Hi, I'd like us to do a floor-standing, mains-fed water dispenser for offices and waiting rooms, giving chilled and hot water. People there are fed up with carrying bottles. Plan on 20,000 a year at a middle price: cost matters, but it mustn't look or feel cheap. It should take up no more than 400 mm of width and 450 mm of depth, plus the 150 mm that installers leave behind it, and stay under 1.4 m tall. Keep it under 28 kg dry, and let one person move it across the floor. Full of water, it has to pass the usual 10° tilt test.

We want ten 200 ml glasses in a row at 10 °C or colder, and five mugs at 80 °C or hotter, at 1 litre a minute or better. Hot water should be ready within 30 minutes of switching on. Mains water arrives at 10 to 25 °C. A 170 mm bottle must fit under the spouts, and a 300 ml spill must be caught and easy to empty. The taps should need no more than 15 N and survive a 50 N shove. Hot must take two separate actions, because of children. It must stay safe if a control sticks or someone heats it empty.

The installer brings 1/4 inch tube at 3.5 bar, with stop valve, check valve and leak stop in the line, and a standard 230 V, 10 A lead with a C13 plug. His filter, 70 mm across and 250 mm long with its head (two screws, 40 mm apart), goes inside, reachable from the front without tools and without anyone touching mains or hot parts. We're a normal appliance maker: presses, moulding, welding, tube work, refrigerant charging and assembly, with outside suppliers for castings, extrusions, rubber, foam, springs, turned parts, glass and electronics.

## Design

**One open column of water**

The first choice is how to store cold. Chilling water as it is drawn would take 1/60 kg/s × 4,190 × 15 K, about 1,050 W, to bring 25 °C water to 10 °C at 1 L/min. That means a large compressor or an ice bank. A reservoir lets a 100 W compressor work between draws, so I take a 180 mm bore tank holding about 3.4 L.

Hot water could come from a sealed tank at mains pressure. With 0.6 mm stainless and flat ends of 50 mm radius inside their corners, 3.5 bar gives 0.75 × 0.35 × (50/0.6)², some 1,800 MPa. It would need domed ends, thicker metal and a relief valve. Instead the hot tank stands below the reservoir, fills from it by gravity and vents back into its lid. It never sees more than about 0.65 m of water.

The water level is about 240 mm above the spouts. That drives both taps without a pump, and I estimate 1.5 L/min hot and 1.8 cold.

A baffle keeps incoming water above the chilled layer. It sits 89 mm above the tank floor, so 89 mm × 254 cm² puts about 2.2 L beneath it. Its hollow stem takes the warmer upper water down to the hot tank, so the heater isn't fed with water that I've paid to chill.

**Closing 3.5 bar with a float**

The inlet nozzle has a 2.5 mm tip, and 4.9 mm² × 0.35 N/mm² is 1.7 N. A 76 × 22 mm float displaces 1.0 N and weighs about 0.2 N, so acting directly it would fail. On an arm with its pin 78 mm from the float's centre and 8 mm from the nozzle it gives about 7.5 N, over four times what is needed. It is the only inlet valve and there is no overflow, so the installer's leak stop is the second defence.

**Heat that can't run away**

The hot tank is two drawn cups of the same size, 120 mm in bore, welded at their flanges: 1.7 L. A 435 W band heats it from 10 to 80 °C in 1.7 × 4,190 × 70 / 435, about 19 minutes before losses. With the compressor the load is 535 W, or 2.3 A.

The thermostat opens at 90 °C. With the thermostat stuck, a 105 °C cut-out would never trip, because a vented tank kept full boils at about 101 °C. I use a 97 °C manual-reset cut-out. Both switches sit in heat-transfer paste on the wall, their centres 11 mm above the band, so that they also notice a dry tank.

Cooling is a copper coil of 5.5 turns round the reservoir, in 17 to 20 mm of polystyrene. The condenser is a wire-and-tube grille on the open back. R134a isn't flammable, which suits a cabinet that also holds switches and a relay; its warming potential limits some markets, so the buyer must say where this will be sold before the refrigerant is settled.

**Taps for one finger, and a lock for small ones**

Solenoid taps would need power to pour a glass of water. I choose paddles. A sliding stem seal would rub and wear, so each valve has a silicone cup with a thin rolling wall and a clamped rim. A spring of about 16 N seats it. The stem is 15 mm behind the lever's pin and the finger presses 36 mm in front, so with the small return spring the tap starts to open at about 8 N and reaches its stop at about 11 N.

The lift is 15 × tan 14° less 0.8 mm of lash, 2.9 mm. On the hot side a red tab carries a leg that stands on the valve cap. Raising the tab swings the leg clear; only then does the lever go down. Locked, the leg has 0.4 mm of play, too little to take up the lash.

**A narrow, tall box that stays up**

Moulded sides 1.2 m tall would need very large tools. Two folded 0.8 mm steel sides, two 1 mm galvanised shelves and a moulded base make the frame. The compressor and hot tank sit on the shelf at 500 mm, which leaves the space below for the filter. The feet are at the corners, 290 mm apart across and 298 mm front to back. Rollers behind the rear feet take over when the cabinet is tilted.

The lower front is a door on two pins, held by magnets. Behind it a screwed steel guard closes the heater and wiring bay, while the filter space stays open.

**Shaping pieces for 20,000 a year**

That volume pays for moulds and press tools. Most visible mouldings are ABS, in a flame-retardant grade for the front panel, tap cover and top cover. They have even walls, draft and cored bosses. Rigid mouldings in the water are polypropylene; the tap's cap and stem stay dry and are acetal. Tanks are deep drawn in 304, so they want generous corner radii and a flat flange. Folded parts in 0.8 and 1 mm sheet share a 1 mm inner bend radius, and their corners stay open. Foam is steam-moulded bead in thick sections. Refrigerant tubes are CNC bent at two diameters or more, with lapped joints for brazing.

I buy the compressor, drier, thermostats, heater, fused C14 inlet, switches, push-fit fittings, silicone hose, feet and fasteners.

**Building through the open front**

The base gets its feet and rollers, then the sides. The lower shelf goes in with compressor and hot tank already on it, then the upper shelf, foam seat and reservoir. The condenser is hung, and the circuit brazed and charged from the front. Sleeve, lid, hoses, rear plate, wiring and guard follow.

The door stands on its lower pin. The front panel, with its taps fitted, is held off while their hoses are tied; it then drops 10 mm into keyholes and its own pin closes the door's top pivot. Two screws under the top cover lock it. Foam top, cover and drip tray finish the job.

**Against the brief**

- Size: met. 329 mm over the grips against 400, 389 mm from paddle to water inlet against 450, 1,260 mm tall against 1,400. Opened to 90°, the door needs about 60 mm free on the left, so in a 400 mm recess the cabinet must stand over to the right.
- Mass: met by estimate, 22.5 kg against 28, of which the compressor is 6.5 kg. Rollers let one person move it: full, it tips back at 27.6 × 9.81 × 159/1,165, or 37 N at the grips.
- 10° tilt: to be tested. I estimate the full centre of mass at 696 mm up and 143 mm ahead of the rear feet, which gives 11.6°; sideways is similar.
- Ten chilled glasses: missed at the thermostat's coldest setting. Otherwise 2.2 L against 2.0 L; mixing and temperature to be tested. The water tends to run colder than the setting, and at the coldest one I expect ice at the outlet after about five hours. The thermostat must therefore have a warmer lowest setting, to be found in the same test.
- Five hot mugs: 1.7 L against 1.0 L; temperature to be tested.
- Hot in 30 minutes: 19 by calculation, losses to be tested.
- 1 L/min: to be tested.
- 170 mm bottle: met, 188 mm clear.
- 300 ml spill: met, about 350 ml below the grid; the tray lifts out.
- 15 N on the taps: to be tested. I calculate 11 N at the stop, but 11 × 36/28, or 14 N, with the finger against the tap cover. The springs' tolerance and the red tab's force must still be worked out.
- 50 N shove: to be tested. I estimate 34 MPa in the hot lever, where ABS yields at about 42; the locked position needs its own test.
- Two actions for hot: met, tab up and then lever down.
- Stuck control or dry heating: missed if the float sticks, the rest to be tested. A float stuck open leaks into the cabinet until the installer's leak stop shuts, and mains parts lie in the water's way. The reservoir needs an overflow hose to the floor, clear of those parts and sized for the open nozzle's full flow, at most 1.77 mm² × 26.5 m/s, or 2.8 L/min. Still to be worked out are an outlet that takes this in the 20 mm or so between the water's level and the rim, and the hose's way down through both shelves and the base. The model below still lacks this hose and the warmer thermostat; both must be in before it's released. Dry, I expect the heater to go off after about 80 s with the band near 230 °C.
- Water and power connections: met, with 1/4 inch push-fits rated 10 bar against 3.5, and a C14 inlet for the C13 plug, drawing 2.3 A against 10.
- Filter: room and access met, with 273 mm below its screws against 250; the bracket has two pairs of holes 40 mm apart, and the door needs no tool. The supply tube runs past it, so the installer must cut the tube to join the filter in.
- No touching mains or hot parts: to be tested with the standard finger. The drain hose laps 36 mm up the hot tank's steel drain tube and through the shelf; the other hoses' 18 mm would leave about 12 mm of hot steel bare in the filter's space. The widest way past the guard is about 10 mm. The capillary passes the shelf in an 8 mm hole, too small for the 12 mm finger; a grommet like the supply tube's, 15 mm in bore, would leave 15 − 1.9 = 13 mm when the capillary is pushed aside.
- Cost: not costed; parts, tools and assembly must be priced at 20,000 a year, against a target the buyer has yet to name.
- Look and feel: to be judged with the buyer on samples.

One more weakness: the door has no stay. Forced past its stop at 116°, its top pivot would yield from about 18 N at the door's edge. A stay that checks it short of that stop must be added before release.

design.py (build123d, millimetres) builds the pieces and their assembly, and ends with product, the parts list, where each made piece names the folder of its shop programs. Its other words: bodies: what moves as one, the first standing still; joins: how the copies of a body hold; joints: a tree, each at 0 in the pose drawn; after: joints that move first; holds_by: the pair that keeps a setting, or hand, or load; loose: taken away before the rest moves; stops: copies that meet at the end of a range; followers: pushed along until they touch; springs: their two ends; cables: drawn only; order: each copy with the way it comes from, and how far; show: about six seconds of the product at work; comes_out: pulls right out; bends: pressed aside as the other moves; in_place: wound, tied or threaded where it sits; yearly: how many are made in a year; spec: the ratings, loads, sizes and flows of such a product. Part 1 of 3:

FILE: design.py
"""Floor-standing mains-fed water dispenser with a chilled reservoir and a hot tank."""
import math
from build123d import *


UP, DOWN, FRONT, BACK, LEFT, RIGHT = (0, 0, 1), (0, 0, -1), (0, -1, 0), (0, 1, 0), (-1, 0, 0), (1, 0, 0)
CUT, KEEP = Mode.SUBTRACT, Mode.INTERSECT
HANDS = (-1, 1)
DRAFT, WALL, RIB = 0.6, 3, 1.8
SLOPE = math.tan(math.radians(DRAFT))
BEND, SHEET, SIDE_T = 1, 1, 0.8  # inner bend radius and sheet thicknesses
CLEAR, SHEET_PILOT, BOSS_PILOT = 4, 2.6, 2.8  # holes for 3.5 tapping screws
SMALL_CLEAR, SMALL_PILOT = 3.2, 2.3  # holes for 2.9 tapping screws

# Cabinet; y = 0 is the front face of the steel sides
WIDTH, HEIGHT, DEPTH = 325, 1260, 266
HALF = WIDTH / 2
PLINTH_Z, DECK_Z, SPLIT_Z, COVER_Z = 7, 42, 689, 1232
FRONT_Y, CHAMFER, STEP_X = -80, 11.5, 11
BOW_END, BOW_MID, BOW_Z = 0.5, 6, 650  # how far the left of the front stands out
PANEL_REAR, DOOR_REAR = -0.5, -5
PANEL_Z, DOOR_Z = (SPLIT_Z + 1, HEIGHT), (DECK_Z + 1.5, SPLIT_Z - 1)
PIVOT, PIVOT_D, DOOR_SWING = (-152, -17), 6, 116
TUBE_X, MAGNET_Z, FINGER_HOLD = 141, (120, 660), (590, 90, 15)  # the hold's height above the floor, length and depth
PANEL_BOSS_X, HOOK_Z, PANEL_SCREW_Z, HOOK_NECK, HOOK_DROP = -129, (725, 930), 1215, 1.1, 10  # the front hangs in keyholes, locked by two screws
PANEL_FIXINGS = [*[(z, HOOK_NECK) for z in HOOK_Z], (PANEL_SCREW_Z, 0)]
PANEL_INSERT, FOOT_INSERT = (6.4, 8), (9.6, 12)  # hole and length of M5 and M8 heat-set inserts
PANEL_KNURL = 7.1  # the M5 inserts' knurled ends stand proud, and are the necks in the right side's keyholes
PAD_Y, PAD_Z = 0.5, 962  # the thicker wall behind the taps
GRIP_R, GRIP_TOP, GRIP_Z, GRIP_RIM, GRIP_DEPTH, GRIP_PROUD = 49, 9, 1165, 6, 13, 2
TONGUES, TONGUE_Z = ((-139, 16), (75, 110)), HEIGHT - 6  # middle and width
COVER_SCREWS = [(x, 1244) for x in (-100, 100)]

# Alcove, tap cover and drip tray
ALCOVE_X, ALCOVE_W, ALCOVE_Z, ALCOVE_R, ALCOVE_MOUTH = -67.5, 135, (702, 1257), 10, -90  # the top wall runs on over the alcove
ALCOVE_BACK, ALCOVE_BACK_R, PARTITION_Z = -3.5, 28, 1022
WEDGE_Z, WEDGE_Y, WEDGE_HALF, WEDGE_REAR = (961, 1256.5), (-95, -81), (52, 57), -66  # the tap cover, bottom and top
WEDGE_TILT = math.degrees(math.atan2(WEDGE_Y[1] - WEDGE_Y[0], WEDGE_Z[1] - WEDGE_Z[0]))
LABEL_W, LABEL_H, LABEL_Z, LABEL_T, LABEL_SUNK = 95, 143, 1102.5, 0.5, 0.8
WINDOW_X, WINDOW_Z = (6.9, 41.6), (974, 1002.6)
TOWERS, TOWER_Y = [(ALCOVE_X + h * 26, z) for h in HANDS for z in (1045, 1215)], -68
BOARD_W, BOARD_H, BOARD_T, BOARD_Y, BOARD_Z = 76, 64, 1.6, -76, 1125
BOARD_HOLES, LAMP_X, PAD_X, LEAD_Y = (-27, 27), -24, 31, (14, 2, -10, -19)  # cold, hot, element, neutral
LEAD_HOLE, LEAD_LOOP = (ALCOVE_X - 28, BOARD_Z), 105  # and how far the lamp leads' slack hangs down
TRAY_W, TRAY_D, TRAY_H, TRAY_FOOT, TRAY_Y, TRAY_R, TRAY_WALL = 133, 104, 44, 17, -56, (15, 35), 2.5
TRAY_Z, TRAY_RAMP, PEG_X, PEG_Y, PEG_H, TRAY_HOOK = ALCOVE_Z[0] + (TRAY_Y - ALCOVE_MOUTH) * SLOPE, 30, 25, (-16, -10), 2, (16, 6.5, 5.5)  # hook: width, reach, rise
BAR, SPINE_X, CROSS_BARS = 3, 15.5, (24, 35, 46)  # grid bars, from the tray's front
U_BARS = ((27, 58, 11), (36.5, 68, 24), (46, 78, 16), (55.5, 88, 16))  # half width, reach, corner radius

# Chassis
FRONT_FLANGE, REAR_FLANGE, FOOT_FLANGE, SHELF_FLANGE = 45, 35, 30, 22
COAT_ROOM, SHELF_LIP = 0.15, 148  # the shelves leave room for the sides' powder, and their front and rear flanges end where the sides' can spring
LOWER_Z, UPPER_Z, SHELF_SCREW_X, SHELF_SCREW_DROP, REAR_SCREW_X, STRUT_X = 500, 1020, 140, 12, 145, 20
SHELF_SCREW_Z = (LOWER_Z - SHELF_SCREW_DROP, UPPER_Z - SHELF_SCREW_DROP)
GUARD_HALF, GUARD_Z, GUARD_SCREWS = 133, (LOWER_Z - 6, SPLIT_Z + 0.5), [(h * 126, z) for h in HANDS for z in (LOWER_Z + 15, SPLIT_Z - 15)]
FOOT_X, FOOT_Y, FOOT_Z, BASE_SCREW_Y = 145, (-55, 243), 12, (40, 133, 220)
FOOT_IN, FOOT_OUT, FOOT_PITCH, FOOT_SHANK = 5, 16, 1.25, 20
ROLLER_X, ROLLER_Y, ROLLER_Z, ROLLER_D, ROLLER_W, AXLE_D, AXLE_L = 95, 259, 14.5, 28, 20, 5, 36  # behind the feet: tilted back, the cabinet rolls
BRACKET_Y, BRACKET_T, BRACKET_SCREWS = 190, 2, [(x, 155) for x in (-80, 80)]
PLATE_Y, PLATE_Z, PLATE_SCREW_Z = DEPTH - SIDE_T, (1025, 1250), (1045, 1210)
INLET_AT, ROCKERS_AT, STAT_AT, EARTH_AT = (-100, 1135), ((-100, 1175), (-100, 1200)), (70, 1180), (-55, 1135)
INLET_CUT, ROCKER_CUT, STAT_SPAN = (27.5, 32), (19.2, 13), 28  # IEC 60320 C14 inlet; 21 x 15 rocker
GROMMET_HOLE, CAPILLARY_HOLE, EARTH_HOLE, SIDE_EARTH_Z, SHELF_EARTH = 20, 8, 4.5, 880, {LOWER_Z: (-40, 205), UPPER_Z: (-142, 215)}

# Taps, about the valve's axis at the inlet's height
TAP_PITCH, TAP_Y, TAP_Z = 48.5, -50, 955
TAP_X = {"hot": ALCOVE_X - TAP_PITCH / 2, "cold": ALCOVE_X + TAP_PITCH / 2}
TAP_BORE, TAP_TOP, SEAT_Z, SQUEEZE, CAP_T, CAP_SCREW_X, TAP_SCREW_X, TAP_TAIL = 18, 26, -5, 0.4, 2.5, 13.5, 11, 68
CHAMBER_R, LEDGE_Z, CUP_RIM, RIM_SET, DIAPHRAGM = 7.3, 7.5, 1.5, 1.2, 0.6  # the cap squeezes the cup's rim on the ledge
STEM_W, STEM_T, STEM_LIFT, BARB_Z, STEM_FLANGE_Z, SPRING_Z, GUIDE_R, TAP_SPRING = 8, 4, 3, 0.5, 9.5, 11.5, 7, (12, 1)
STEM_FLATS = 12  # across the flange's two flats
PIN_D, PIN_Z, LEVER_PIN_Y, LOCK_PIN_Y, LEVER_H, LEVER_HALF = 2, 39.5, -15, -39, 6, 7
LEVER_Z, CAP_TOP = PIN_Z - LEVER_H / 2, TAP_TOP + CAP_T
LASH, LEVER_SPRING_Y, FINGER_W, FINGER_Y, KEEL = 0.8, -24, 4.2, 1.3, 1.5  # the lever at rest is clear of the stem, so the cup always seats
EYE_W, EYE_Z = FINGER_W + 0.4, (LEVER_Z - KEEL - STEM_LIFT - 0.5, PIN_Z + LASH)
STROKE, LOCK_LIFT, BEAK_Y, LOCK_SPRING_Y, LOCK_SPRING_Z, LOCK_SPRING, SPRING_PEG = 14, 22, -38.5, -27, (38.5, 50.5), (6, 0.6), 4
PROP = [(-13, 0), (-15, 10), (BEAK_Y + 0.5, TAP_TOP - 4)]  # underside of the body's gusset that carries the cap's beak
# The two paddles are cut from one dome
DOME_R, DOME_TOP, DOME_Y = 130, 49.7, -9.5
PADDLE_W, PADDLE_REAR, PADDLE_EDGE, LOCK_W = 33, -32, (-64, -59.5, -48), 16
PADDLE_WALL, KNUCKLE_D = 2, 4 * PIN_D  # the knuckles carry the lock's pin, behind the tap cover
ARM_WALL, ARM_FLARE, GUSSET_Y, GUSSET_H = 3.2, 8, -24, 4  # the lever's arm, and the foot and height of its gusset
LOCK_HOLE_X = -LOCK_W / 2 - PADDLE_WALL - 0.35  # just through the outer knuckle

# Cold tank and float valve
TANK_X, TANK_Y, TANK_Z, TANK_D, TANK_H, TANK_T, TANK_RIM = 0, 122, 1040, 180, 158, 0.6, 194
TANK_R, LID_Z, LID_T = TANK_D / 2 + TANK_T, TANK_Z + TANK_H, 2
DRAW_R, RIM_R = 10, 3
OUTLETS = ((TANK_X, TANK_Y), (TAP_X["cold"], 80))  # to the hot tank, to the cold tap
INSERT_M, INSERT_PITCH, INSERT_THREAD, INSERT_RUNOUT, INSERT_PEG, INSERT_TAIL, RING_T, RING_SET = 14, 1.5, 18, 2.5, 12, 43, 3, 2.5
INSERT_Z, INSERT_FLANGE, INSERT_FLATS, PEG_L, PEG_GROOVE, BAFFLE_H, COLD_OUTLET_L = TANK_Z + TANK_T + RING_SET, 3, 27, 14, (1, 4), 84, 45
SKIRT_Z, LID_CLIPS, CLIP_ARC, BARB_ARC, LID_TAB = -7, 4, 26, 8, (16, 128)  # the tab's width and reach
FOAM_D, SLEEVE_BORE, SLEEVE_TOP, FOAM_TOP, COLLAR_D = 235, 195, LID_Z + SKIRT_Z - 0.5, LID_Z + 24, 40
NOZZLE_X, NOZZLE_Z, NOZZLE_TIP, VENT_X, HINGE_X, HINGE_Z = 50, -8, 2.5, -65, 58, -12  # from the lid's underside
FLOAT_X, FLOAT_D, FLOAT_H, FLOAT_DROP = -20, 76, 22, 12
ARM_Z, ARM_T, WASHER_D, WASHER_T, WASHER_NECK = NOZZLE_Z - 0.5, 4, 7.4, 2, 3.2
WASHER_Z = NOZZLE_Z + 0.3 - WASHER_T

# Hot tank
HOT_X, HOT_Y, HOT_D, HOT_H, HOT_RIM, STAND_H, STAND_SCREW_X = -82, 110, 120, 78, 136, 25, 42
HOT_Z, HOT_R = LOWER_Z + STAND_H, HOT_D / 2 + TANK_T
HOT_TOP, STUB = HOT_Z + 2 * HOT_H, 30
FEED_AT, OUT_AT, VENT_AT = (38, 0), (TAP_X["hot"] - HOT_X, -38), (-38, 0)
HOT_EARTH, HEATER_Z, HEATER_H, HEATER_R = (12, -12), HOT_Z + 12, 40, HOT_R + 3.5
SWITCH_Z, SWITCH_TURN, SWITCH_SPAN = HEATER_Z + HEATER_H + 11, 22, 24  # on the wall just above the band, facing the guard
JACKET_T, WRAP_T, WRAP_Z, WRAP_H, WRAP_ARC = 8, 10, HOT_Z + 2, 75, 276
WATER_D, VENT_D, TUBE_WALL, DIP_L, DRAIN_L, STUB_L = 10, 6, 0.5, 170, 57, 31

# Hoses
HOSE, VENT_HOSE, SUPPLY_D, HOSE_LAP = (14, 2.25), (9, 1.7), 6.35, 18  # 1/4 inch push-fit supply
SUPPLY_X, SUPPLY_Z, ELBOW_Z, RISER_X, HARNESS_AT = 144, 100, LID_Z + 32, -135, (-138, 185)
DRAIN_Z, STUB_HOSE_Z, TAIL_HOSE_Z, TAP_HOSE_Y = 180, HOT_TOP + STUB - HOSE_LAP, INSERT_Z - INSERT_TAIL + 16, TAP_Y + TAP_TAIL - 15
HOSE_BEND, LAGGING, HOSE_LAGGING, LAGGING_Y = 25, (18, 6.2), (26, 6.2), 48  # the lagging starts inside the sleeve's wall

# Refrigeration
PUMP_X, PUMP_Y, PUMP_FEET, MOUNT_H, LAP = 62, 120, (70, 170), 15, 8
PUMP_Z = LOWER_Z + MOUNT_H
PUMP_STUB_Y, PUMP_STUB_Z = PUMP_Y + 93, PUMP_Z + 135
MOUNTS = [(PUMP_X + a * PUMP_FEET[0] / 2, PUMP_Y + b * PUMP_FEET[1] / 2) for a in HANDS for b in HANDS]
COPPER, COPPER_BEND, STEEL_TUBE, STEEL_BEND, CAPILLARY, CAPILLARY_BEND = (6, 0.6), 15, (4.7, 0.7), 10, (1.9, 0.6), 12
COIL_R, COIL_Z, COIL_PITCH, COIL_TURNS, LINE_Y, COIL_END_Z = TANK_R + COPPER[0] / 2, TANK_Z + 16, 9, 5.5, 238, 930
COIL_TOP, DISCHARGE_X = COIL_Z + COIL_PITCH * COIL_TURNS, 30
BULB_D, BULB_L, BULB_Z = 7, 58, COIL_TOP + 21  # just under the baffle and well clear of the coil, so that it reads the water
BULB_R = TANK_R + BULB_D / 2
RUNS, RUN_Z, RUN_PITCH, RUN_HALF, RUN_END, WIRE_D, WIRE_PITCH = 17, 116, 54, 125, 112, 1.5, 10
WIRES = (20, 26)  # inner and outer layer; the outer one also guards the open back
RUN_TOP, RUN_Y = RUN_Z + (RUNS - 1) * RUN_PITCH, DEPTH + SHEET + WIRE_D + STEEL_TUBE[0] / 2
STRAP_Z, WIRE_L, HOT_END, DRIER_Y, DRIER_Z, DRIER_L = (RUN_Z + RUN_PITCH / 2, RUN_TOP - RUN_PITCH / 2), RUN_TOP - RUN_Z + 38, (RUN_END, 205, 945), 208, 150, 90
HANK_X, HANK_R, HANK_TURNS, HANK_Z = -130, 20, 16, 320
HANK_PITCH = (-HANK_X - COIL_R) / HANK_TURNS
LOOP_Y, SUCTION_LOOP_Z, DISCHARGE_LOOP_Z = 85, (700, 760), (720, 790)  # hairpins that take up the compressor's shake

COIL_INLET = [(-COIL_R, LINE_Y, COIL_END_Z), (-COIL_R, LINE_Y, COIL_Z), (-COIL_R, TANK_Y, COIL_Z)]
COIL_OUTLET = [(COIL_R, TANK_Y, COIL_TOP), (COIL_R, LINE_Y, COIL_TOP), (COIL_R, LINE_Y, COIL_END_Z)]
HANK_INLET = [(-RUN_END, DRIER_Y, DRIER_Z + LAP), (-RUN_END, DRIER_Y, DRIER_Z - 25), (HANK_X, LINE_Y, DRIER_Z - 25), (HANK_X, LINE_Y, HANK_Z)]
HANK_OUTLET = [(-COIL_R, LINE_Y, HANK_Z), (-COIL_R, LINE_Y, COIL_END_Z - LAP)]
SUCTION, DISCHARGE = [[(x, PUMP_STUB_Y, PUMP_STUB_Z - LAP), (x, PUMP_STUB_Y, low), (x, LOOP_Y, low), (x, LOOP_Y, high), (x, back, high), *end] for x, (low, high), back, end in (
    (COIL_R, SUCTION_LOOP_Z, LINE_Y, [(COIL_R, LINE_Y, COIL_END_Z - 1)]),
    (DISCHARGE_X, DISCHARGE_LOOP_Z, HOT_END[1], [(*HOT_END[:2], 880), (*HOT_END[:2], HOT_END[2] + LAP)]))]
SERPENTINE = [(-RUN_END, DRIER_Y, DRIER_Z + DRIER_L - LAP), *[(-RUN_END, y, DRIER_Z + DRIER_L + 30) for y in (DRIER_Y, LINE_Y)], (-RUN_END, LINE_Y, RUN_Z), (-RUN_END, RUN_Y, RUN_Z),
              *[((-1) ** i * RUN_HALF, RUN_Y, RUN_Z + (i + k) * RUN_PITCH) for i in range(RUNS - 1) for k in (0, 1)],
              (RUN_END, RUN_Y, RUN_TOP), (*HOT_END[:2], RUN_TOP), HOT_END]
SERPENTINE_BENDS = [STEEL_BEND] * 4 + [20] * (2 * RUNS - 2) + [STEEL_BEND] * 2
LOWER_PASSES = [(SUPPLY_X, TANK_Y), (-COIL_R, LINE_Y)]
UPPER_PASSES = [*LOWER_PASSES, (COIL_R, LINE_Y), (RISER_X, TANK_Y), HARNESS_AT]


def plane(at, way):
    """Facing that way, upright."""
    return Plane(at, x_dir=Vector(BACK if way[2] else UP).cross(Vector(way)), z_dir=way)


def place(at, way=UP):
    return plane(at, way).location


def rear(x, z, y=PLATE_Y):
    return place((x, y, z), BACK)


def rod(at, way, d, length, mode=Mode.ADD):
    with Locations(plane(at, way)):
        Cylinder(d / 2, length, align=(Align.CENTER, Align.CENTER, Align.MIN), mode=mode)


def boss(at, way, d, length, mode=Mode.ADD):
    """A drafted round, from its large end."""
    with Locations(plane(at, way)):
        Cone(d / 2, d / 2 - length * SLOPE, length, align=(Align.CENTER, Align.CENTER, Align.MIN), mode=mode)


def drafted(outline, at, way, length, mode=Mode.ADD, angle=DRAFT):
    """A drafted extrusion, from its large end."""
    with BuildPart() as prism:
        extrude(outline, amount=length, taper=angle)
    with Locations(plane(at, way)):
        add(prism.part, mode=mode)


def block(at, way, w, h, length, mode=Mode.ADD, r=0, angle=DRAFT):
    with BuildSketch() as outline:
        RectangleRounded(w, h, r) if r else Rectangle(w, h)
    drafted(outline.sketch, at, way, length, mode, angle)


def turned(*points, mode=Mode.ADD):
    """A profile of (radius, z), revolved about z."""
    with BuildSketch(Plane.XZ) as profile:
        Polygon(*points, align=None)
    revolve(profile.sketch, Axis.Z, mode=mode)


def folded(on, points, length, t=SHEET, radii=None):
    """Sheet that lies to the left of a folded line."""
    with BuildSketch(on) as section:
        with BuildLine():
            FilletPolyline(*points, radius=radii or max(BEND, t) + t)
            offset(amount=t, side=Side.LEFT)
        make_face()
    extrude(section.sketch, amount=length, dir=on.z_dir)


def pierce(way, d, *points):
    """Holes through the sheet at these points."""
    with Locations(*[plane(p, way) for p in points]):
        Cylinder(d / 2, 5, mode=CUT)


def pipe(points, radius, d, wall):
    with BuildPart() as tube:
        with BuildLine() as path:
            FilletPolyline(*points, radius=radius) if len(points) > 2 else Line(*points)
        with BuildSketch(Plane(points[0], z_dir=Vector(points[1]) - Vector(points[0]))):
            Circle(d / 2)
            Circle(d / 2 - wall, mode=CUT)
        sweep(path=path.wire())
    return tube.part


def coil(radius, pitch, turns, d, wall):
    with BuildPart() as tube:
        with BuildLine() as path:
            Helix(pitch, pitch * turns, radius)
        with BuildSketch(Plane((radius, 0, 0), z_dir=BACK)):
            Circle(d / 2)
            Circle(d / 2 - wall, mode=CUT)
        sweep(path=path.wire(), is_frenet=True)
    return tube.part


# Cabinet

def plinth_outline(inset):
    x, y = HALF - 1 - inset, FRONT_Y + inset
    cut = CHAMFER - 1 - inset * (2 - math.sqrt(2))
    with BuildSketch() as outline:
        Polygon((x, DEPTH - 1 - inset), (-x, DEPTH - 1 - inset), (-x, y + cut), (cut - x, y), (x - cut, y), (x, y + cut), align=None)
    return outline.sketch


def roller_notches(mode):
    """In the plinth's back."""
    for hand in HANDS:
        block((hand * ROLLER_X, DEPTH, PLINTH_Z), UP, ROLLER_W + 2, 40, ROLLER_Z + ROLLER_D / 2 + 2 - PLINTH_Z, mode)


def make_base():
    root, height, seat = DECK_Z - WALL + 0.5, DECK_Z - PLINTH_Z, FOOT_Z + FOOT_IN
    with BuildPart() as base:
        drafted(plinth_outline(0), (0, 0, PLINTH_Z), UP, height)
        drafted(plinth_outline(WALL), (0, 0, PLINTH_Z), UP, height - WALL, CUT)
        for hand in HANDS:  # groove in line with the door's gap
            block((hand * HALF, -1.5, DECK_Z), DOWN, 4, 2.5, height, CUT)
        # ribs, bosses and roller cheeks
        for x in (-FOOT_X, -50, 50, FOOT_X):
            block((x, (DEPTH - 1 + FRONT_Y) / 2, root), DOWN, RIB, DEPTH - FRONT_Y - 5, 20)
        for y in (10, 100, 190):
            block((0, y, root), DOWN, WIDTH - 6.5, RIB, 20)
        for hand in HANDS:
            for y in FOOT_Y:
                boss((hand * FOOT_X, y, root), DOWN, 18, root - seat)
                rod((hand * FOOT_X, y, seat), UP, *FOOT_INSERT, CUT)
                boss((hand * FOOT_X, y, seat + FOOT_INSERT[1]), UP, FOOT_INSERT[0], root - seat - FOOT_INSERT[1], CUT)
            for side in HANDS:
                block((hand * ROLLER_X + side * (ROLLER_W / 2 + 2.1), ROLLER_Y - 2, root), DOWN, WALL + 0.2, 14, root - ROLLER_Z + 5)
                block((hand * ROLLER_X + side * (AXLE_L / 2 + 1.5), ROLLER_Y - 2, root), DOWN, 2.2, 14, root - ROLLER_Z + 3)  # keeps the axle in
            rod((hand * ROLLER_X - 15, ROLLER_Y, ROLLER_Z), RIGHT, AXLE_D, 30, CUT)
            with Locations((hand * ROLLER_X, ROLLER_Y, ROLLER_Z - 3)):
                Box(30, AXLE_D - 0.4, 6, mode=CUT)  # the axle snaps through this throat
        roller_notches(CUT)
        for x, y in [(hand * FOOT_X, y) for hand in HANDS for y in BASE_SCREW_Y] + BRACKET_SCREWS:
            boss((x, y, root), DOWN, 7.2, 13)
            boss((x, y, DECK_Z), DOWN, BOSS_PILOT + 0.1, 13.5, CUT)
        boss((*PIVOT, root), DOWN, 10, 12)
        rod((*PIVOT, DECK_Z), UP, 10, DOOR_Z[0] - DECK_Z)
        rod((*PIVOT, DOOR_Z[0]), DOWN, PIVOT_D - 0.05, 14, CUT)
    return base.part


def make_roller():
    r, w, bore = ROLLER_D / 2, ROLLER_W / 2, AXLE_D / 2 + 0.15
    half = [(r - 0.15, w), (r - 2.4, w), (r - 2.6, 1.2), (bore + 2.2, 1.2), (bore + 2, w), (bore + 0.1, w)]
    with BuildPart() as roller:
        turned((r, 0), *half, (bore, 0), *[(a, -b) for a, b in reversed(half)])
    return roller.part

def grip_outline(inset):
    with BuildSketch() as outline:
        Circle(GRIP_R - inset)
        with Locations((0, GRIP_TOP - inset)):
            Rectangle(3 * GRIP_R, GRIP_R, align=(Align.CENTER, Align.MIN), mode=CUT)
        fillet(outline.vertices().group_by(Axis.Y)[-1], max(8 - inset, 2))
    return outline.sketch

def make_side(hand):
    turn = BEND + SIDE_T
    with BuildPart() as side:
        folded(Plane.XY.offset(DECK_Z + turn), [(REAR_FLANGE - HALF, DEPTH), (-HALF, DEPTH), (-HALF, 0), (FRONT_FLANGE - HALF, 0)], COVER_Z - DECK_Z - turn, SIDE_T)
        folded(Plane.XZ.offset(turn - DEPTH), [(-HALF, DECK_Z + 10), (-HALF, DECK_Z), (FOOT_FLANGE - HALF, DECK_Z)], DEPTH - 2 * turn, SIDE_T)
        drafted(grip_outline(3.3), (-HALF - 1, DEPTH / 2, GRIP_Z), RIGHT, 3, CUT, 0)
        # screw holes in the flanges
        pierce(UP, CLEAR, *[(-FOOT_X, y, DECK_Z) for y in BASE_SCREW_Y])
        pierce(BACK, CLEAR, *[(-SHELF_SCREW_X, y, z) for y in (0, DEPTH) for z in SHELF_SCREW_Z], *[(-REAR_SCREW_X, DEPTH, z) for z in PLATE_SCREW_Z])
        pierce(BACK, SHEET_PILOT, *[(-REAR_SCREW_X, DEPTH, z) for z in STRAP_Z], *[(x, 0, z) for x, z in GUARD_SCREWS if x < 0])
        pierce(BACK, EARTH_HOLE, (-REAR_SCREW_X, DEPTH, SIDE_EARTH_Z))
        if hand > 0:
            mirror(about=Plane.YZ, mode=Mode.REPLACE)
            pierce(BACK, 16.2, (SUPPLY_X, DEPTH, SUPPLY_Z))
        x, hole, slot = (TUBE_X, 5.5, PANEL_KNURL + 0.5) if hand > 0 else (PANEL_BOSS_X, CLEAR, 6.8)
        pierce(BACK, hole, (x, 0, PANEL_SCREW_Z))
        with BuildSketch(Plane.XZ):  # keyholes for the front panel
            with Locations(*[(x, z + HOOK_DROP / 2) for z in HOOK_Z]):
                SlotCenterToCenter(HOOK_DROP, slot, rotation=90)
                with Locations((0, HOOK_DROP / 2)):
                    Circle(11 / 2)
        extrude(amount=2, both=True, mode=CUT)
    return side.part


BARB_W = 12
GRIP_BARBS = [(-22, GRIP_TOP - 3.5, 1), (22, GRIP_TOP - 3.5, 1), (0, 3.5 - GRIP_R, -1)]  # x, y, side


def make_grip():
    with BuildPart() as grip:
        drafted(grip_outline(0), (0, 0, 0), UP, GRIP_PROUD, angle=3)
        drafted(grip_outline(3.5), (0, 0, 0), DOWN, GRIP_DEPTH, angle=2)
        drafted(grip_outline(GRIP_RIM - 0.4), (0, 0, GRIP_PROUD), DOWN, GRIP_DEPTH, CUT, 2)
        for x, y, side in GRIP_BARBS:
            with BuildSketch(Plane.YZ.offset(x)):
                Polygon((y - side, -SIDE_T - 0.3), (y + side, -SIDE_T - 0.3), (y + side, -1.8), (y - side, -9), align=None)
            extrude(amount=BARB_W / 2, both=True)
    return grip.part


def bow_y(z):
    return FRONT_Y - BOW_MID + (BOW_MID - BOW_END) * ((z - BOW_Z) / (HEIGHT - BOW_Z)) ** 2


def fascia(heights, rear_y, inset=0):
    """The body of the front panel or the door: bowed on the left, flat on the right, chamfered at both corners."""
    z0, z1 = heights
    edge, flat, run = HALF - CHAMFER - inset * math.tan(math.pi / 8), FRONT_Y + inset, 30
    with BuildPart() as body:
        for z in (z0 - 5, (z0 + z1) / 2, z1 + 5):
            bowed = bow_y(z) + inset
            with BuildSketch(Plane.XY.offset(z)):
                Polygon((-edge - run, run), (-edge - run, bowed + run), (-edge, bowed), (STEP_X - 0.6 * (flat - bowed), bowed),
                        (STEP_X, flat), (edge, flat), (edge + run, flat + run), (edge + run, run), align=None)
        loft()
        block((0, rear_y, (z0 + z1) / 2), FRONT, WIDTH - 2 * inset, z1 - z0 - 2 * inset, 100, KEEP)
    return body.part


def alcove(grow=0):
    w, h = ALCOVE_W + 2 * grow, ALCOVE_Z[1] - ALCOVE_Z[0] + 2 * grow
    with BuildSketch() as mouth:
        Rectangle(w, h)
        fillet(mouth.vertices().group_by(Axis.Y)[0], ALCOVE_R + grow)
    with BuildPart() as body:
        with BuildSketch() as plan:
            with Locations((ALCOVE_X, ALCOVE_BACK + grow)):
                Trapezoid(w + 6, 120, 88, align=(Align.CENTER, Align.MAX))
            fillet(plan.vertices().group_by(Axis.Y)[-1], ALCOVE_BACK_R + grow)
        extrude(amount=HEIGHT + 10)
        drafted(mouth.sketch, (ALCOVE_X, ALCOVE_MOUTH, sum(ALCOVE_Z) / 2), BACK, 100, KEEP)
    return body.part


def sill_opening(mode=Mode.ADD):
    """Under the alcove its floor is the only wall."""
    block((ALCOVE_X, 1, PANEL_Z[0] + 1), FRONT, ALCOVE_W - 4, 9, 77, mode)


PEG_HOLES = [((ALCOVE_X + h * PEG_X, TRAY_Y + sum(PEG_Y) / 2 + 0.2, TRAY_Z + 1), 4.5, PEG_Y[1] - PEG_Y[0] + 0.6) for h in HANDS]


def make_front_panel():
    with BuildPart() as room:
        add(fascia(PANEL_Z, PANEL_REAR, WALL))
        add(alcove(WALL), mode=CUT)
    with BuildPart() as pocket:
        add(alcove())
        block((ALCOVE_X, ALCOVE_BACK + 1, PARTITION_Z), FRONT, 2 * ALCOVE_W, 3.2, ALCOVE_BACK + 0.5 - WEDGE_REAR, CUT)  # keeps fingers from the board
    with BuildPart() as panel:
        add(fascia(PANEL_Z, PANEL_REAR))
        add(room.part, mode=CUT)
        add(pocket.part, mode=CUT)
        # fixings and passages
        sill_opening(CUT)
        block((ALCOVE_X, PAD_Y - 2, PAD_Z), BACK, 78, 60, 2, r=8)
        for x, z in TOWERS:
            boss((x, ALCOVE_BACK + 1, z), FRONT, 16, ALCOVE_BACK + 1 - TOWER_Y)
            boss((x, 0, z), FRONT, 11.5, -TOWER_Y - 2.5, CUT)
            rod((x, 0, z), FRONT, CLEAR, 1 - TOWER_Y, CUT)
        for z, neck in PANEL_FIXINGS:
            boss((TUBE_X, FRONT_Y + 2, z), BACK, 13.4, -FRONT_Y - 2)
            rod((TUBE_X, 0, z), FRONT, *PANEL_INSERT, CUT)
            boss((TUBE_X, -PANEL_INSERT[1], z), FRONT, PANEL_INSERT[0], -FRONT_Y - PANEL_INSERT[1] - 3.5, CUT)
            with BuildPart(mode=Mode.PRIVATE) as post:
                boss((PANEL_BOSS_X, -20, z), BACK, 6.6, 20 + neck)
                block((PANEL_BOSS_X, -20, z), BACK, 12, RIB, 20)
                add(alcove(1), mode=CUT)
            add(post.part)
            boss((PANEL_BOSS_X, neck, z), FRONT, BOSS_PILOT + 0.1, 9.5, CUT)
        width, reach, rise = TRAY_HOOK  # the hook keeps the tray from tipping, and its pegs sit in the floor
        block((ALCOVE_X, ALCOVE_BACK + 1, TRAY_Z + TRAY_H + rise), FRONT, width, 2.6, reach + 1)
        for at, w, length in PEG_HOLES:
            block(at, DOWN, w, length, WALL + 2, CUT, angle=0)
        for x in TAP_X.values():
            rod((x, PAD_Y, TAP_Z), FRONT, WATER_D + 1.5, 5, CUT)
            for hand in HANDS:
                rod((x + hand * TAP_SCREW_X, PAD_Y, TAP_Z), FRONT, SMALL_CLEAR, 5, CUT)
        rod((LEAD_HOLE[0], 0, LEAD_HOLE[1]), FRONT, 11, 5, CUT)
        rod((*PIVOT, PANEL_Z[0] + 1), DOWN, 9, 2.2)
        boss((*PIVOT, PANEL_Z[0]), DOWN, PIVOT_D + 0.1, 9)
        boss((*PIVOT, PANEL_Z[0] - 9), UP, 2.6, 9.5, CUT)
    return panel.part


def finger_hold(mode):
    """In the door's right rear edge."""
    z, length, depth = FINGER_HOLD
    block((HALF, DOOR_REAR, z), FRONT, 10, length, depth, mode, angle=3)


def make_door():
    with BuildPart() as room:
        add(fascia(DOOR_Z, DOOR_REAR, WALL))
        for z in (205, 365, 525):  # ribs
            block((0, FRONT_Y - BOW_MID, z), BACK, 2 * WIDTH, RIB + 0.1, 20, CUT)
    with BuildPart() as door:
        add(fascia(DOOR_Z, DOOR_REAR))
        add(room.part, mode=CUT)
        for z in MAGNET_Z:
            boss((TUBE_X, FRONT_Y + 2, z), BACK, 14.5, -FRONT_Y - 2.5)
            rod((TUBE_X, 0, z), FRONT, 10.05, 3, CUT)
            boss((TUBE_X, -3, z), FRONT, 8.4, -FRONT_Y - 3 - WALL, CUT)
        rod((*PIVOT, 0), UP, PIVOT_D + 0.3, HEIGHT, CUT)
        finger_hold(CUT)
    return door.part


def make_top_cover():
    wall, depth, height = 2.5, DEPTH + 1.5, HEIGHT - COVER_Z
    middle, root = (0, 0.5 + depth / 2, COVER_Z), HEIGHT - wall + 0.5
    with BuildPart() as cover:
        block(middle, UP, WIDTH, depth, height)
        block(middle, UP, WIDTH - 2 * wall, depth - 2 * wall, height - wall, CUT)
        # ribs, locating fins, tongues and screw holes
        for x in (-55, 55):
            block((x, middle[1], root), DOWN, 1.5, depth - 3, 7)
        for y in (60, 205):
            block((0, y, root), DOWN, WIDTH - 3, 1.5, 7)
            for hand in HANDS:
                block((hand * (HALF - SIDE_T - 4), y, root), DOWN, 8, 1.8, root - COVER_Z + 8)
        for x, w in TONGUES:
            block((x, 0, COVER_Z), UP, w + 1, 8, TONGUE_Z - COVER_Z, CUT)
            block((x, -2.5, TONGUE_Z), UP, w, 9, wall)
        for x, z in COVER_SCREWS:
            rod((x, DEPTH - 3, z), BACK, CLEAR, 6, CUT)
    return cover.part


def make_shelf(z):
    x, y0, y1, turn = HALF - 2, SIDE_T, DEPTH - SIDE_T - COAT_ROOM, BEND + SHEET
    low = z - SHELF_FLANGE
    with BuildPart() as shelf:
        folded(Plane.XZ.offset(turn - y1), [(x, low), (x, z), (-x, z), (-x, low)], y1 - y0 - 2 * turn)
        folded(Plane.YZ.offset(turn - x), [(y1, low), (y1, z), (y0, z), (y0, low)], 2 * (x - turn))
        with Locations(*[(hand * (x + SHELF_LIP) / 2, y, z) for hand in HANDS for y in (y0, y1)]):
            Box(x - SHELF_LIP, 2 * turn, 2 * SHELF_FLANGE, mode=CUT)
        pierce(BACK, SHEET_PILOT, *[(hand * SHELF_SCREW_X, y, z - SHELF_SCREW_DROP) for hand in HANDS for y in (y0, y1)], (STRUT_X, y0, z - SHELF_SCREW_DROP))
        pierce(UP, EARTH_HOLE, (*SHELF_EARTH[z], z))
        if z == UPPER_Z:
            pierce(UP, GROMMET_HOLE, *[(*p, z) for p in UPPER_PASSES])
            pierce(UP, COLLAR_D, *[(*p, z) for p in OUTLETS])
        else:
            pierce(UP, GROMMET_HOLE, (*LOWER_PASSES[0], z), (HOT_X, HOT_Y, z))
            pierce(UP, CAPILLARY_HOLE, (*LOWER_PASSES[1], z))  # too small for a finger
            pierce(UP, 6.6, *[(*p, z) for p in MOUNTS])
            pierce(UP, CLEAR, *[(HOT_X + hand * STAND_SCREW_X, HOT_Y, z) for hand in HANDS])
    return shelf.part


def make_strip(span, t):  # the strut and the condenser's straps
    with BuildPart() as strip:
        with BuildSketch():
            RectangleRounded(span + 20, 20, 3)
            with GridLocations(span, 0, 2, 1):
                Circle(CLEAR / 2, mode=CUT)
        extrude(amount=t)
    return strip.part


def make_strut():
    return make_strip(UPPER_Z - LOWER_Z, SIDE_T)


def make_strap():
    return make_strip(2 * REAR_SCREW_X, SHEET)


def make_guard():  # shuts the heater and the wiring off from the door's room
    low, high = GUARD_Z
    with BuildPart() as guard:
        with BuildSketch(Plane.XZ):
            with Locations((0, low)):
                RectangleRounded(2 * GUARD_HALF, high - low, 3, align=(Align.CENTER, Align.MIN))
            with Locations((ALCOVE_X + 3, low + 20)):  # up to the alcove's floor
                RectangleRounded(ALCOVE_W - 12, ALCOVE_Z[0] - WALL - low - 20, 3, align=(Align.CENTER, Align.MIN))
            with Locations(*GUARD_SCREWS):
                Circle(CLEAR / 2, mode=CUT)
        extrude(amount=SIDE_T)
    return guard.part


def make_filter_bracket():
    with BuildPart() as bracket:
        folded(Plane.YZ.offset(-100), [(BRACKET_Y - 70, DECK_Z), (BRACKET_Y, DECK_Z), (BRACKET_Y, DECK_Z + 300)], 200, BRACKET_T)
        pierce(UP, CLEAR, *[(*p, DECK_Z) for p in BRACKET_SCREWS])
        pierce(BACK, 25, *[(hand * 55, BRACKET_Y, DECK_Z + 50) for hand in HANDS])
        pierce(BACK, 3.3, *[(x, BRACKET_Y, DECK_Z + 275) for x in (-70, -30, 30, 70)])  # for filter heads
    return bracket.part


def make_rear_plate():
    with BuildPart() as plate:
        with BuildSketch(Plane.XZ.offset(-PLATE_Y)):
            with Locations((0, PLATE_Z[0])):
                RectangleRounded(WIDTH - 9, COVER_Z - 8 - PLATE_Z[0], 3, align=(Align.CENTER, Align.MIN))
                RectangleRounded(240, PLATE_Z[1] - PLATE_Z[0], 3, align=(Align.CENTER, Align.MIN))
            with Locations(INLET_AT):
                RectangleRounded(*INLET_CUT, 1, mode=CUT)
            with Locations(*ROCKERS_AT):
                Rectangle(*ROCKER_CUT, mode=CUT)
            with Locations(STAT_AT):
                Circle(5, mode=CUT)
                with GridLocations(STAT_SPAN, 0, 2, 1):
                    Circle(4.5 / 2, mode=CUT)
            with Locations(EARTH_AT):
                Circle(2, mode=CUT)
            with Locations(*COVER_SCREWS, *[(hand * REAR_SCREW_X, z) for hand in HANDS for z in PLATE_SCREW_Z]):
                Circle(SHEET_PILOT / 2, mode=CUT)
        extrude(amount=SHEET)
    return plate.part


# Tap cover, board and drip tray

def wedge(inset=0):
    """The tap cover's body: a face that leans out, between two flanks."""
    half = ALCOVE_W / 2 - 0.5
    with BuildPart() as body:
        for z, y, face, past in zip(WEDGE_Z, WEDGE_Y, WEDGE_HALF, (-1, 1)):
            flank = max(bow_y(z), y + 0.5)
            side = [(face - inset / 3, y + inset), (half + 1, flank + inset * 1.2 + (flank - y) / (half - face)), (half + 1, 0)]
            with BuildSketch(Plane.XY.offset(z + past)):
                Polygon(*[(ALCOVE_X + a, b) for a, b in side], *[(ALCOVE_X - a, b) for a, b in reversed(side)], align=None)
        loft(ruled=True)
        block((ALCOVE_X, WEDGE_REAR, sum(WEDGE_Z) / 2), FRONT, 2 * (half - inset), WEDGE_Z[1] - WEDGE_Z[0] - 2 * inset, 40, KEEP)
    return body.part


def wedge_y(z):
    return WEDGE_Y[0] + (WEDGE_Y[1] - WEDGE_Y[0]) * (z - WEDGE_Z[0] + 1) / (WEDGE_Z[1] - WEDGE_Z[0] + 2)


LABEL_SEAT = Location((ALCOVE_X, wedge_y(LABEL_Z), LABEL_Z), (90 - WEDGE_TILT, 0, 0)) * Pos(0, 0, -LABEL_SUNK)


def make_tap_cover():
    wall = 2.5
    with BuildPart() as room:
        add(wedge(wall))
        block((ALCOVE_X, WEDGE_Y[0], PARTITION_Z), BACK, 2 * ALCOVE_W, 2, WEDGE_REAR - WEDGE_Y[0] + 1, CUT)
    with BuildPart() as cover:
        add(wedge())
        add(room.part, mode=CUT)
        with BuildSketch(Plane(LABEL_SEAT)):
            RectangleRounded(LABEL_W + 0.6, LABEL_H + 0.6, 4.3)
        extrude(amount=2, taper=-5, mode=CUT)
        with BuildSketch(Plane.XZ.offset(-WEDGE_Y[0] - 8)):
            with Locations(*[(ALCOVE_X + hand * sum(WINDOW_X) / 2, WINDOW_Z[0]) for hand in HANDS]):
                Rectangle(WINDOW_X[1] - WINDOW_X[0], 40, align=(Align.CENTER, Align.MIN))
            with Locations((ALCOVE_X, WINDOW_Z[1] - DOME_R)):
                Circle(DOME_R, mode=KEEP)
        extrude(amount=10, mode=CUT)
        # room for the hot lever's outer knuckle, bosses and lamp holes
        top = TAP_Z + PIN_Z + KNUCKLE_D / 2
        block((TAP_X["hot"] - (LOCK_W + PADDLE_WALL) / 2, wedge_y(top) + wall + 1, top), FRONT, PADDLE_WALL + 4, 3, wall - 0.1, CUT)
        posts = [(x, z, TOWER_Y, 6.8, BOSS_PILOT) for x, z in TOWERS] + [(ALCOVE_X, BOARD_Z + z, BOARD_Y, 5.8, SMALL_PILOT) for z in BOARD_HOLES]
        for x, z, y, d, pilot in posts:
            root = wedge_y(z) + 2
            boss((x, root, z), BACK, d, y - root)
            boss((x, y, z), FRONT, pilot + 0.1, y - root - 0.4, CUT)
        for z in LEAD_Y[:3]:
            rod((ALCOVE_X + LAMP_X, BOARD_Y, BOARD_Z + z), FRONT, 4, 15, CUT)
    return cover.part


def make_label():
    with BuildPart() as label:
        with BuildSketch():
            RectangleRounded(LABEL_W, LABEL_H, 4)
        extrude(amount=LABEL_T)
    return label.part


def make_board():
    with BuildPart() as board:
        with BuildSketch():
            Rectangle(BOARD_W, BOARD_H)
            with Locations(*[(0, y) for y in BOARD_HOLES]):
                Circle(SMALL_CLEAR / 2, mode=CUT)
        extrude(amount=BOARD_T)
    return board.part


def tray_outline(inset=0):
    with BuildSketch() as outline:
        Rectangle(TRAY_W - 2 * inset, TRAY_D - 2 * inset)
        fillet(outline.vertices().group_by(Axis.Y)[-1], TRAY_R[1] - inset)
        fillet(outline.vertices().group_by(Axis.Y)[0], TRAY_R[0] - inset)
    return outline.sketch


def make_drip_tray():
    inner_x, inner_y, sump = TRAY_W / 2 - TRAY_WALL, TRAY_D / 2 - TRAY_WALL, (0, 7)
    with BuildPart() as tray:
        drafted(tray_outline(), (0, 0, TRAY_H), DOWN, TRAY_H - TRAY_FOOT)
        block((*sump, TRAY_FOOT), DOWN, 96, 70, TRAY_FOOT, r=14)  # the sump that it stands on
        drafted(tray_outline(TRAY_WALL), (0, 0, TRAY_H), DOWN, TRAY_H - TRAY_FOOT - TRAY_WALL, CUT)
        block((*sump, TRAY_FOOT + WALL), DOWN, 96 - 2 * TRAY_WALL, 70 - 2 * TRAY_WALL, TRAY_FOOT + WALL - TRAY_WALL, CUT, 14 - TRAY_WALL)
        for hand in HANDS:  # posts and ribs under the grid
            boss((hand * SPINE_X, CROSS_BARS[2] - TRAY_D / 2, TRAY_WALL), UP, 4.5, TRAY_H - TRAY_WALL - BAR)
            block((hand * (inner_x - 2), CROSS_BARS[2] - TRAY_D / 2, TRAY_FOOT + 2), UP, 6, RIB, TRAY_H - TRAY_FOOT - 2 - BAR)
            for side in HANDS:
                block((hand * SPINE_X, side * (inner_y - 2), TRAY_FOOT + 2), UP, RIB, 6, TRAY_H - TRAY_FOOT - 2 - BAR)
            with BuildSketch(Plane.YZ.offset(hand * PEG_X)):  # pegs that ride up out of the alcove's floor
                front, back = PEG_Y
                Polygon((front, 0), (front + PEG_H / math.tan(math.radians(TRAY_RAMP)), -PEG_H), (back - 0.2, -PEG_H), (back, 0), align=None)
            extrude(amount=TRAY_WALL / 2, both=True)
    return tray.part


def make_grid():
    front = -TRAY_D / 2
    with BuildPart() as grid:
        with BuildSketch():
            for half, reach, radius in reversed(U_BARS):
                with Locations((0, front + reach)):
                    for edge, mode in ((BAR / 2, Mode.ADD), (-BAR / 2, CUT)):
                        with Locations((0, edge)):
                            RectangleRounded(2 * (half + edge), 2 * TRAY_D, radius + edge, align=(Align.CENTER, Align.MAX), mode=mode)
            with GridLocations(2 * SPINE_X, 0, 2, 1):
                Rectangle(BAR, TRAY_D)
            for reach, length in zip(CROSS_BARS, (TRAY_W, 2 * SPINE_X, TRAY_W)):
                with Locations((0, front + reach)):
                    Rectangle(length, BAR)
            add(tray_outline(TRAY_WALL + 0.4), mode=KEEP)
        extrude(amount=BAR)
    return grid.part

# Taps

def make_tap_body():
    r, wall_y = TAP_BORE / 2, ALCOVE_BACK - TAP_Y
    with BuildPart() as body:
        turned((0, TAP_TOP), (0, -20), (5, -20), (5.3, SEAT_Z - 4.5), (CHAMBER_R + 2, SEAT_Z - 4.5), (r + 2.2, 0), (r + 1.9, TAP_TOP))
        with Locations(place((0, 0, 0), BACK)):
            with BuildPart(mode=Mode.PRIVATE) as tail:
                turned((0, 0), (5, 0), (5, TAP_TAIL - 6), (5.4, TAP_TAIL - 5), (4.7, TAP_TAIL), (0, TAP_TAIL))
            add(tail.part)
        with BuildPart():
            block((0, BEAK_Y / 2, 0), UP, 3.2, -BEAK_Y - 1, TAP_TOP)
            with BuildSketch(Plane.YZ):
                Polygon(*PROP, (BEAK_Y - 5, PROP[-1][1]), (BEAK_Y - 5, 0), align=None)
            extrude(amount=3, both=True, mode=CUT)
        for way in (UP, DOWN):
            block((0, (wall_y + r + 1) / 2, 0), way, 3, wall_y - r - 1, 18)
            for hand in HANDS:
                boss((hand * CAP_SCREW_X, 0, 0), way, 6.4, TAP_TOP if way == UP else 2)
                block((hand * (r + 2.5), 0, 0), way, 3, 5, TAP_TOP if way == UP else 2)
        block((0, wall_y, 0), FRONT, 2 * TAP_SCREW_X, 2.2, 11, angle=0)
        for hand in HANDS:
            rod((hand * TAP_SCREW_X, wall_y, 0), FRONT, 6, 12)
            boss((hand * TAP_SCREW_X, wall_y, 0), FRONT, SMALL_PILOT + 0.1, 10, CUT)
            boss((hand * CAP_SCREW_X, 0, TAP_TOP), DOWN, SMALL_PILOT + 0.1, 10, CUT)
            boss((hand * CAP_SCREW_X, 0, -2), UP, 3, TAP_TOP - 10.5, CUT)
        turned((0, TAP_TOP), (0, -20), (3.3, -20), (3.1, SEAT_Z), (4, SEAT_Z), (4.6, SEAT_Z - 2), (CHAMBER_R - 0.15, SEAT_Z - 2),
               (CHAMBER_R, LEDGE_Z), (r - 0.2, LEDGE_Z), (r, TAP_TOP), mode=CUT)
        boss((0, TAP_TAIL, 0), FRONT, 7.3, TAP_TAIL - 4, CUT)
    return body.part


def make_seat_cup():  # a nose on the stem, a thin wall that rolls, and a rim clamped under the cap
    nose, wall, rim, top = SEAT_Z - SQUEEZE, CHAMBER_R - 0.1, TAP_BORE / 2 - 0.1, LEDGE_Z + CUP_RIM
    with BuildPart() as cup:
        with BuildSketch(Plane.XZ):
            with BuildLine():
                outside = FilletPolyline((4.8, 3.6), (wall, 3.6), (wall, LEDGE_Z), radius=1.6)
                inside = FilletPolyline((wall - DIAPHRAGM, top), (wall - DIAPHRAGM, 3.6 + DIAPHRAGM), (4.3, 3.6 + DIAPHRAGM), radius=1.6 - DIAPHRAGM)
                Polyline(outside @ 1, (rim, LEDGE_Z), (rim, top), inside @ 0)
                Polyline(inside @ 1, (4.1, STEM_FLANGE_Z), (1.9, STEM_FLANGE_Z), (1.9, BARB_Z), (2.6, BARB_Z), (1.9, -1.2), (1.9, -2), (0, -2), (0, nose), (4.4, nose), (4.8, nose + 0.8), outside @ 0)
            make_face()
        revolve(axis=Axis.Z)
    return cup.part


def make_stem():
    with BuildPart() as stem:
        turned((0, -2), (2, -2), (2.1, -1.2), (2.8, BARB_Z - 0.3), (2.8, BARB_Z), (2.15, BARB_Z), (2.15, STEM_FLANGE_Z), (GUIDE_R - 0.2, STEM_FLANGE_Z), (GUIDE_R - 0.2, SPRING_Z), (0, SPRING_Z))  # the barb lifts the cup, the flange runs in the cap
        for way in (LEFT, RIGHT):  # flats keep the gate's vestige off the cap's bore
            block(Vector(way) * STEM_FLATS / 2 + (0, 0, STEM_FLANGE_Z), way, 2 * GUIDE_R, 2 * GUIDE_R, 2, CUT, angle=0)
        block((0, 0, SPRING_Z), UP, STEM_W, STEM_T, EYE_Z[1] + 3.5 - SPRING_Z)
        with Locations((0, 0, sum(EYE_Z) / 2)):
            Box(EYE_W, 2 * STEM_T, EYE_Z[1] - EYE_Z[0], mode=CUT)  # the eye for the lever's finger
    return stem.part


def make_tap_cap():
    cheek, turn, reach = LEVER_HALF + 1.5, math.radians(STROKE), 17.5
    stop_z = PIN_Z - LEVER_H / 2 / math.cos(turn) - reach * math.tan(turn)
    with BuildPart() as cap:
        with BuildSketch(Plane.XY.offset(TAP_TOP)):
            Circle(TAP_BORE / 2 + 2)
            SlotCenterToCenter(2 * CAP_SCREW_X, 7.5)
            Rectangle(2 * cheek + 2.5, -BEAK_Y, align=(Align.CENTER, Align.MAX))
            with GridLocations(2 * CAP_SCREW_X, 0, 2, 1):
                Circle(SMALL_CLEAR / 2, mode=CUT)
            Rectangle(STEM_W + 0.1, STEM_T + 0.1, mode=CUT)
        extrude(amount=CAP_T)
        with Locations((0, BEAK_Y, CAP_TOP)):  # the beak runs back into the body's gusset, so that the lock's heel can't catch under it
            Box(30, 5, 5, rotation=(18, 0, 0), align=(Align.CENTER, Align.MAX, Align.MAX), mode=CUT)
        turned((GUIDE_R - 0.2, TAP_TOP), (GUIDE_R, LEDGE_Z + RIM_SET), (TAP_BORE / 2 - 0.3, LEDGE_Z + RIM_SET), (TAP_BORE / 2 - 0.1, TAP_TOP))
        for hand in HANDS:
            block((hand * cheek, -14, CAP_TOP), UP, 2.4, 28, 4)
            block((hand * cheek, -22.5, TAP_TOP), DOWN, 2.4, 26, 8)
            block((hand * cheek, LEVER_PIN_Y, CAP_TOP), UP, 2.4, 8, PIN_Z + 3.5 - CAP_TOP)
        boss((0, LEVER_SPRING_Y, CAP_TOP), UP, SPRING_PEG, 3)
        block((0, -6, CAP_TOP), UP, 8, 2, LEVER_Z - KEEL - CAP_TOP)  # the lever rests here
        block((0, LEVER_PIN_Y - reach + 1, CAP_TOP), UP, 2 * LEVER_HALF - 2, 2.1, stop_z - CAP_TOP)  # and stops here
        rod((-15, LEVER_PIN_Y, PIN_Z), RIGHT, PIN_D - 0.05, 30, CUT)
    return cap.part


def paddle(hand, inset=0, x=(-PADDLE_W / 2, PADDLE_W / 2)):
    """Part of the domed paddle; hand is its side of the alcove."""
    edge = [(k * PADDLE_W / 2, y + inset) for k, y in zip((-1, 0, 1), PADDLE_EDGE[::hand])]
    with BuildSketch() as outline:
        with BuildLine():
            ThreePointArc(*edge)
            Polyline(edge[2], (edge[2][0], PADDLE_REAR - inset), (edge[0][0], PADDLE_REAR - inset), edge[0])
        make_face()
        with Locations((sum(x) / 2, 0)):
            Rectangle(x[1] - x[0] - 2 * inset + 0.01, 200, mode=KEEP)
    with BuildPart() as body:
        drafted(outline.sketch, (0, 0, LEVER_Z), UP, 14)
        with Locations(Location((-hand * TAP_PITCH / 2, DOME_Y, DOME_TOP - DOME_R), (0, 90, 0))):
            Sphere(DOME_R - inset, mode=KEEP)
    return body.part


def arm_outline(inset, front, back):
    """A lever's arm, flared toward its paddle."""
    side = [(LEVER_HALF - inset, back), (LEVER_HALF - inset, -21), (LEVER_HALF + ARM_FLARE - 1.4 * inset, front)]
    with BuildSketch() as outline:
        Polygon(*reversed(side), *[(-x, y) for x, y in side], align=None)
    return outline.sketch


def gusset(hand):
    """The arm's inner wall rises to the paddle's top and carries its long side, clear of the lock."""
    top, front = LEVER_Z + LEVER_H, PADDLE_REAR - 1
    with BuildPart() as body:
        drafted(arm_outline(0, front, LEVER_PIN_Y + 3), (0, 0, LEVER_Z), UP, LEVER_H + GUSSET_H)
        with BuildSketch(Plane.YZ.offset(-hand * (LOCK_W / 2 + 0.5))):
            Polygon((GUSSET_Y, top), (front, top + GUSSET_H), (front, top), align=None)
        extrude(amount=-hand * PADDLE_W / 2, mode=KEEP)
    return body.part


def finger():
    """It lifts the stem on its axis, level with the lever's pin."""
    root, neck = LEVER_PIN_Y + 2, -STEM_T / 2 - 1.2
    side = [(LEVER_HALF - 1.5, root), (FINGER_W / 2, neck), (FINGER_W / 2, FINGER_Y + 1)]
    with BuildSketch() as outline:
        Polygon(*side, *[(-x, y) for x, y in reversed(side)], align=None)
    with BuildPart() as body:
        drafted(outline.sketch, (0, 0, LEVER_Z), UP, LEVER_H)
        with BuildSketch(Plane.YZ) as profile:
            Polygon((root, LEVER_Z), (FINGER_Y, LEVER_Z), (FINGER_Y, PIN_Z), (-STEM_T / 2 - 0.3, PIN_Z), (-7, LEVER_Z + LEVER_H), (root, LEVER_Z + LEVER_H), align=None)
            fillet(profile.vertices().group_by(Axis.X)[-1].sort_by(Axis.Y)[-1], 0.8)
        extrude(amount=LEVER_HALF, both=True, mode=KEEP)
        block((0, FINGER_Y - 5, LEVER_Z), DOWN, FINGER_W, 10, KEEL)
    return body.part


def make_lever(hand):
    top, slot = LEVER_Z + LEVER_H, LOCK_W / 2 + 0.25
    with BuildPart() as lever:
        add(paddle(hand))
        for x in [(-PADDLE_W / 2, PADDLE_W / 2)] if hand > 0 else [(-PADDLE_W / 2, -slot), (slot, PADDLE_W / 2)]:
            add(paddle(hand, PADDLE_WALL, x), mode=CUT)
        if hand < 0:  # room for the lock
            rod((-slot - PADDLE_WALL, LOCK_PIN_Y, PIN_Z), RIGHT, KNUCKLE_D, 2 * (slot + PADDLE_WALL))
            block((0, PADDLE_REAR - 22.5, top + 10), DOWN, 2 * slot + 0.3, 40, 20, CUT)
            block((0, PADDLE_REAR, top + 10), DOWN, 2 * slot + 0.3, 10, 10, CUT)
            rod((LOCK_HOLE_X, LOCK_PIN_Y, PIN_Z), RIGHT, PIN_D - 0.05, PADDLE_W, CUT)
        # arm and finger
        drafted(arm_outline(0, PADDLE_REAR - 1, LEVER_PIN_Y + 3), (0, 0, LEVER_Z), UP, LEVER_H)
        add(gusset(hand))
        drafted(arm_outline(ARM_WALL, PADDLE_REAR, LEVER_PIN_Y - 3), (0, 0, top + GUSSET_H), DOWN, top + GUSSET_H - LOCK_SPRING_Z[0], CUT)
        add(finger())
        rod((-15, LEVER_PIN_Y, PIN_Z), RIGHT, PIN_D + 0.2, 30, CUT)
        boss((0, LEVER_SPRING_Y, LEVER_Z), DOWN, SPRING_PEG, 1.5)
        if hand < 0:
            boss((0, LOCK_SPRING_Y, LOCK_SPRING_Z[0]), UP, SPRING_PEG, 4)
    return lever.part
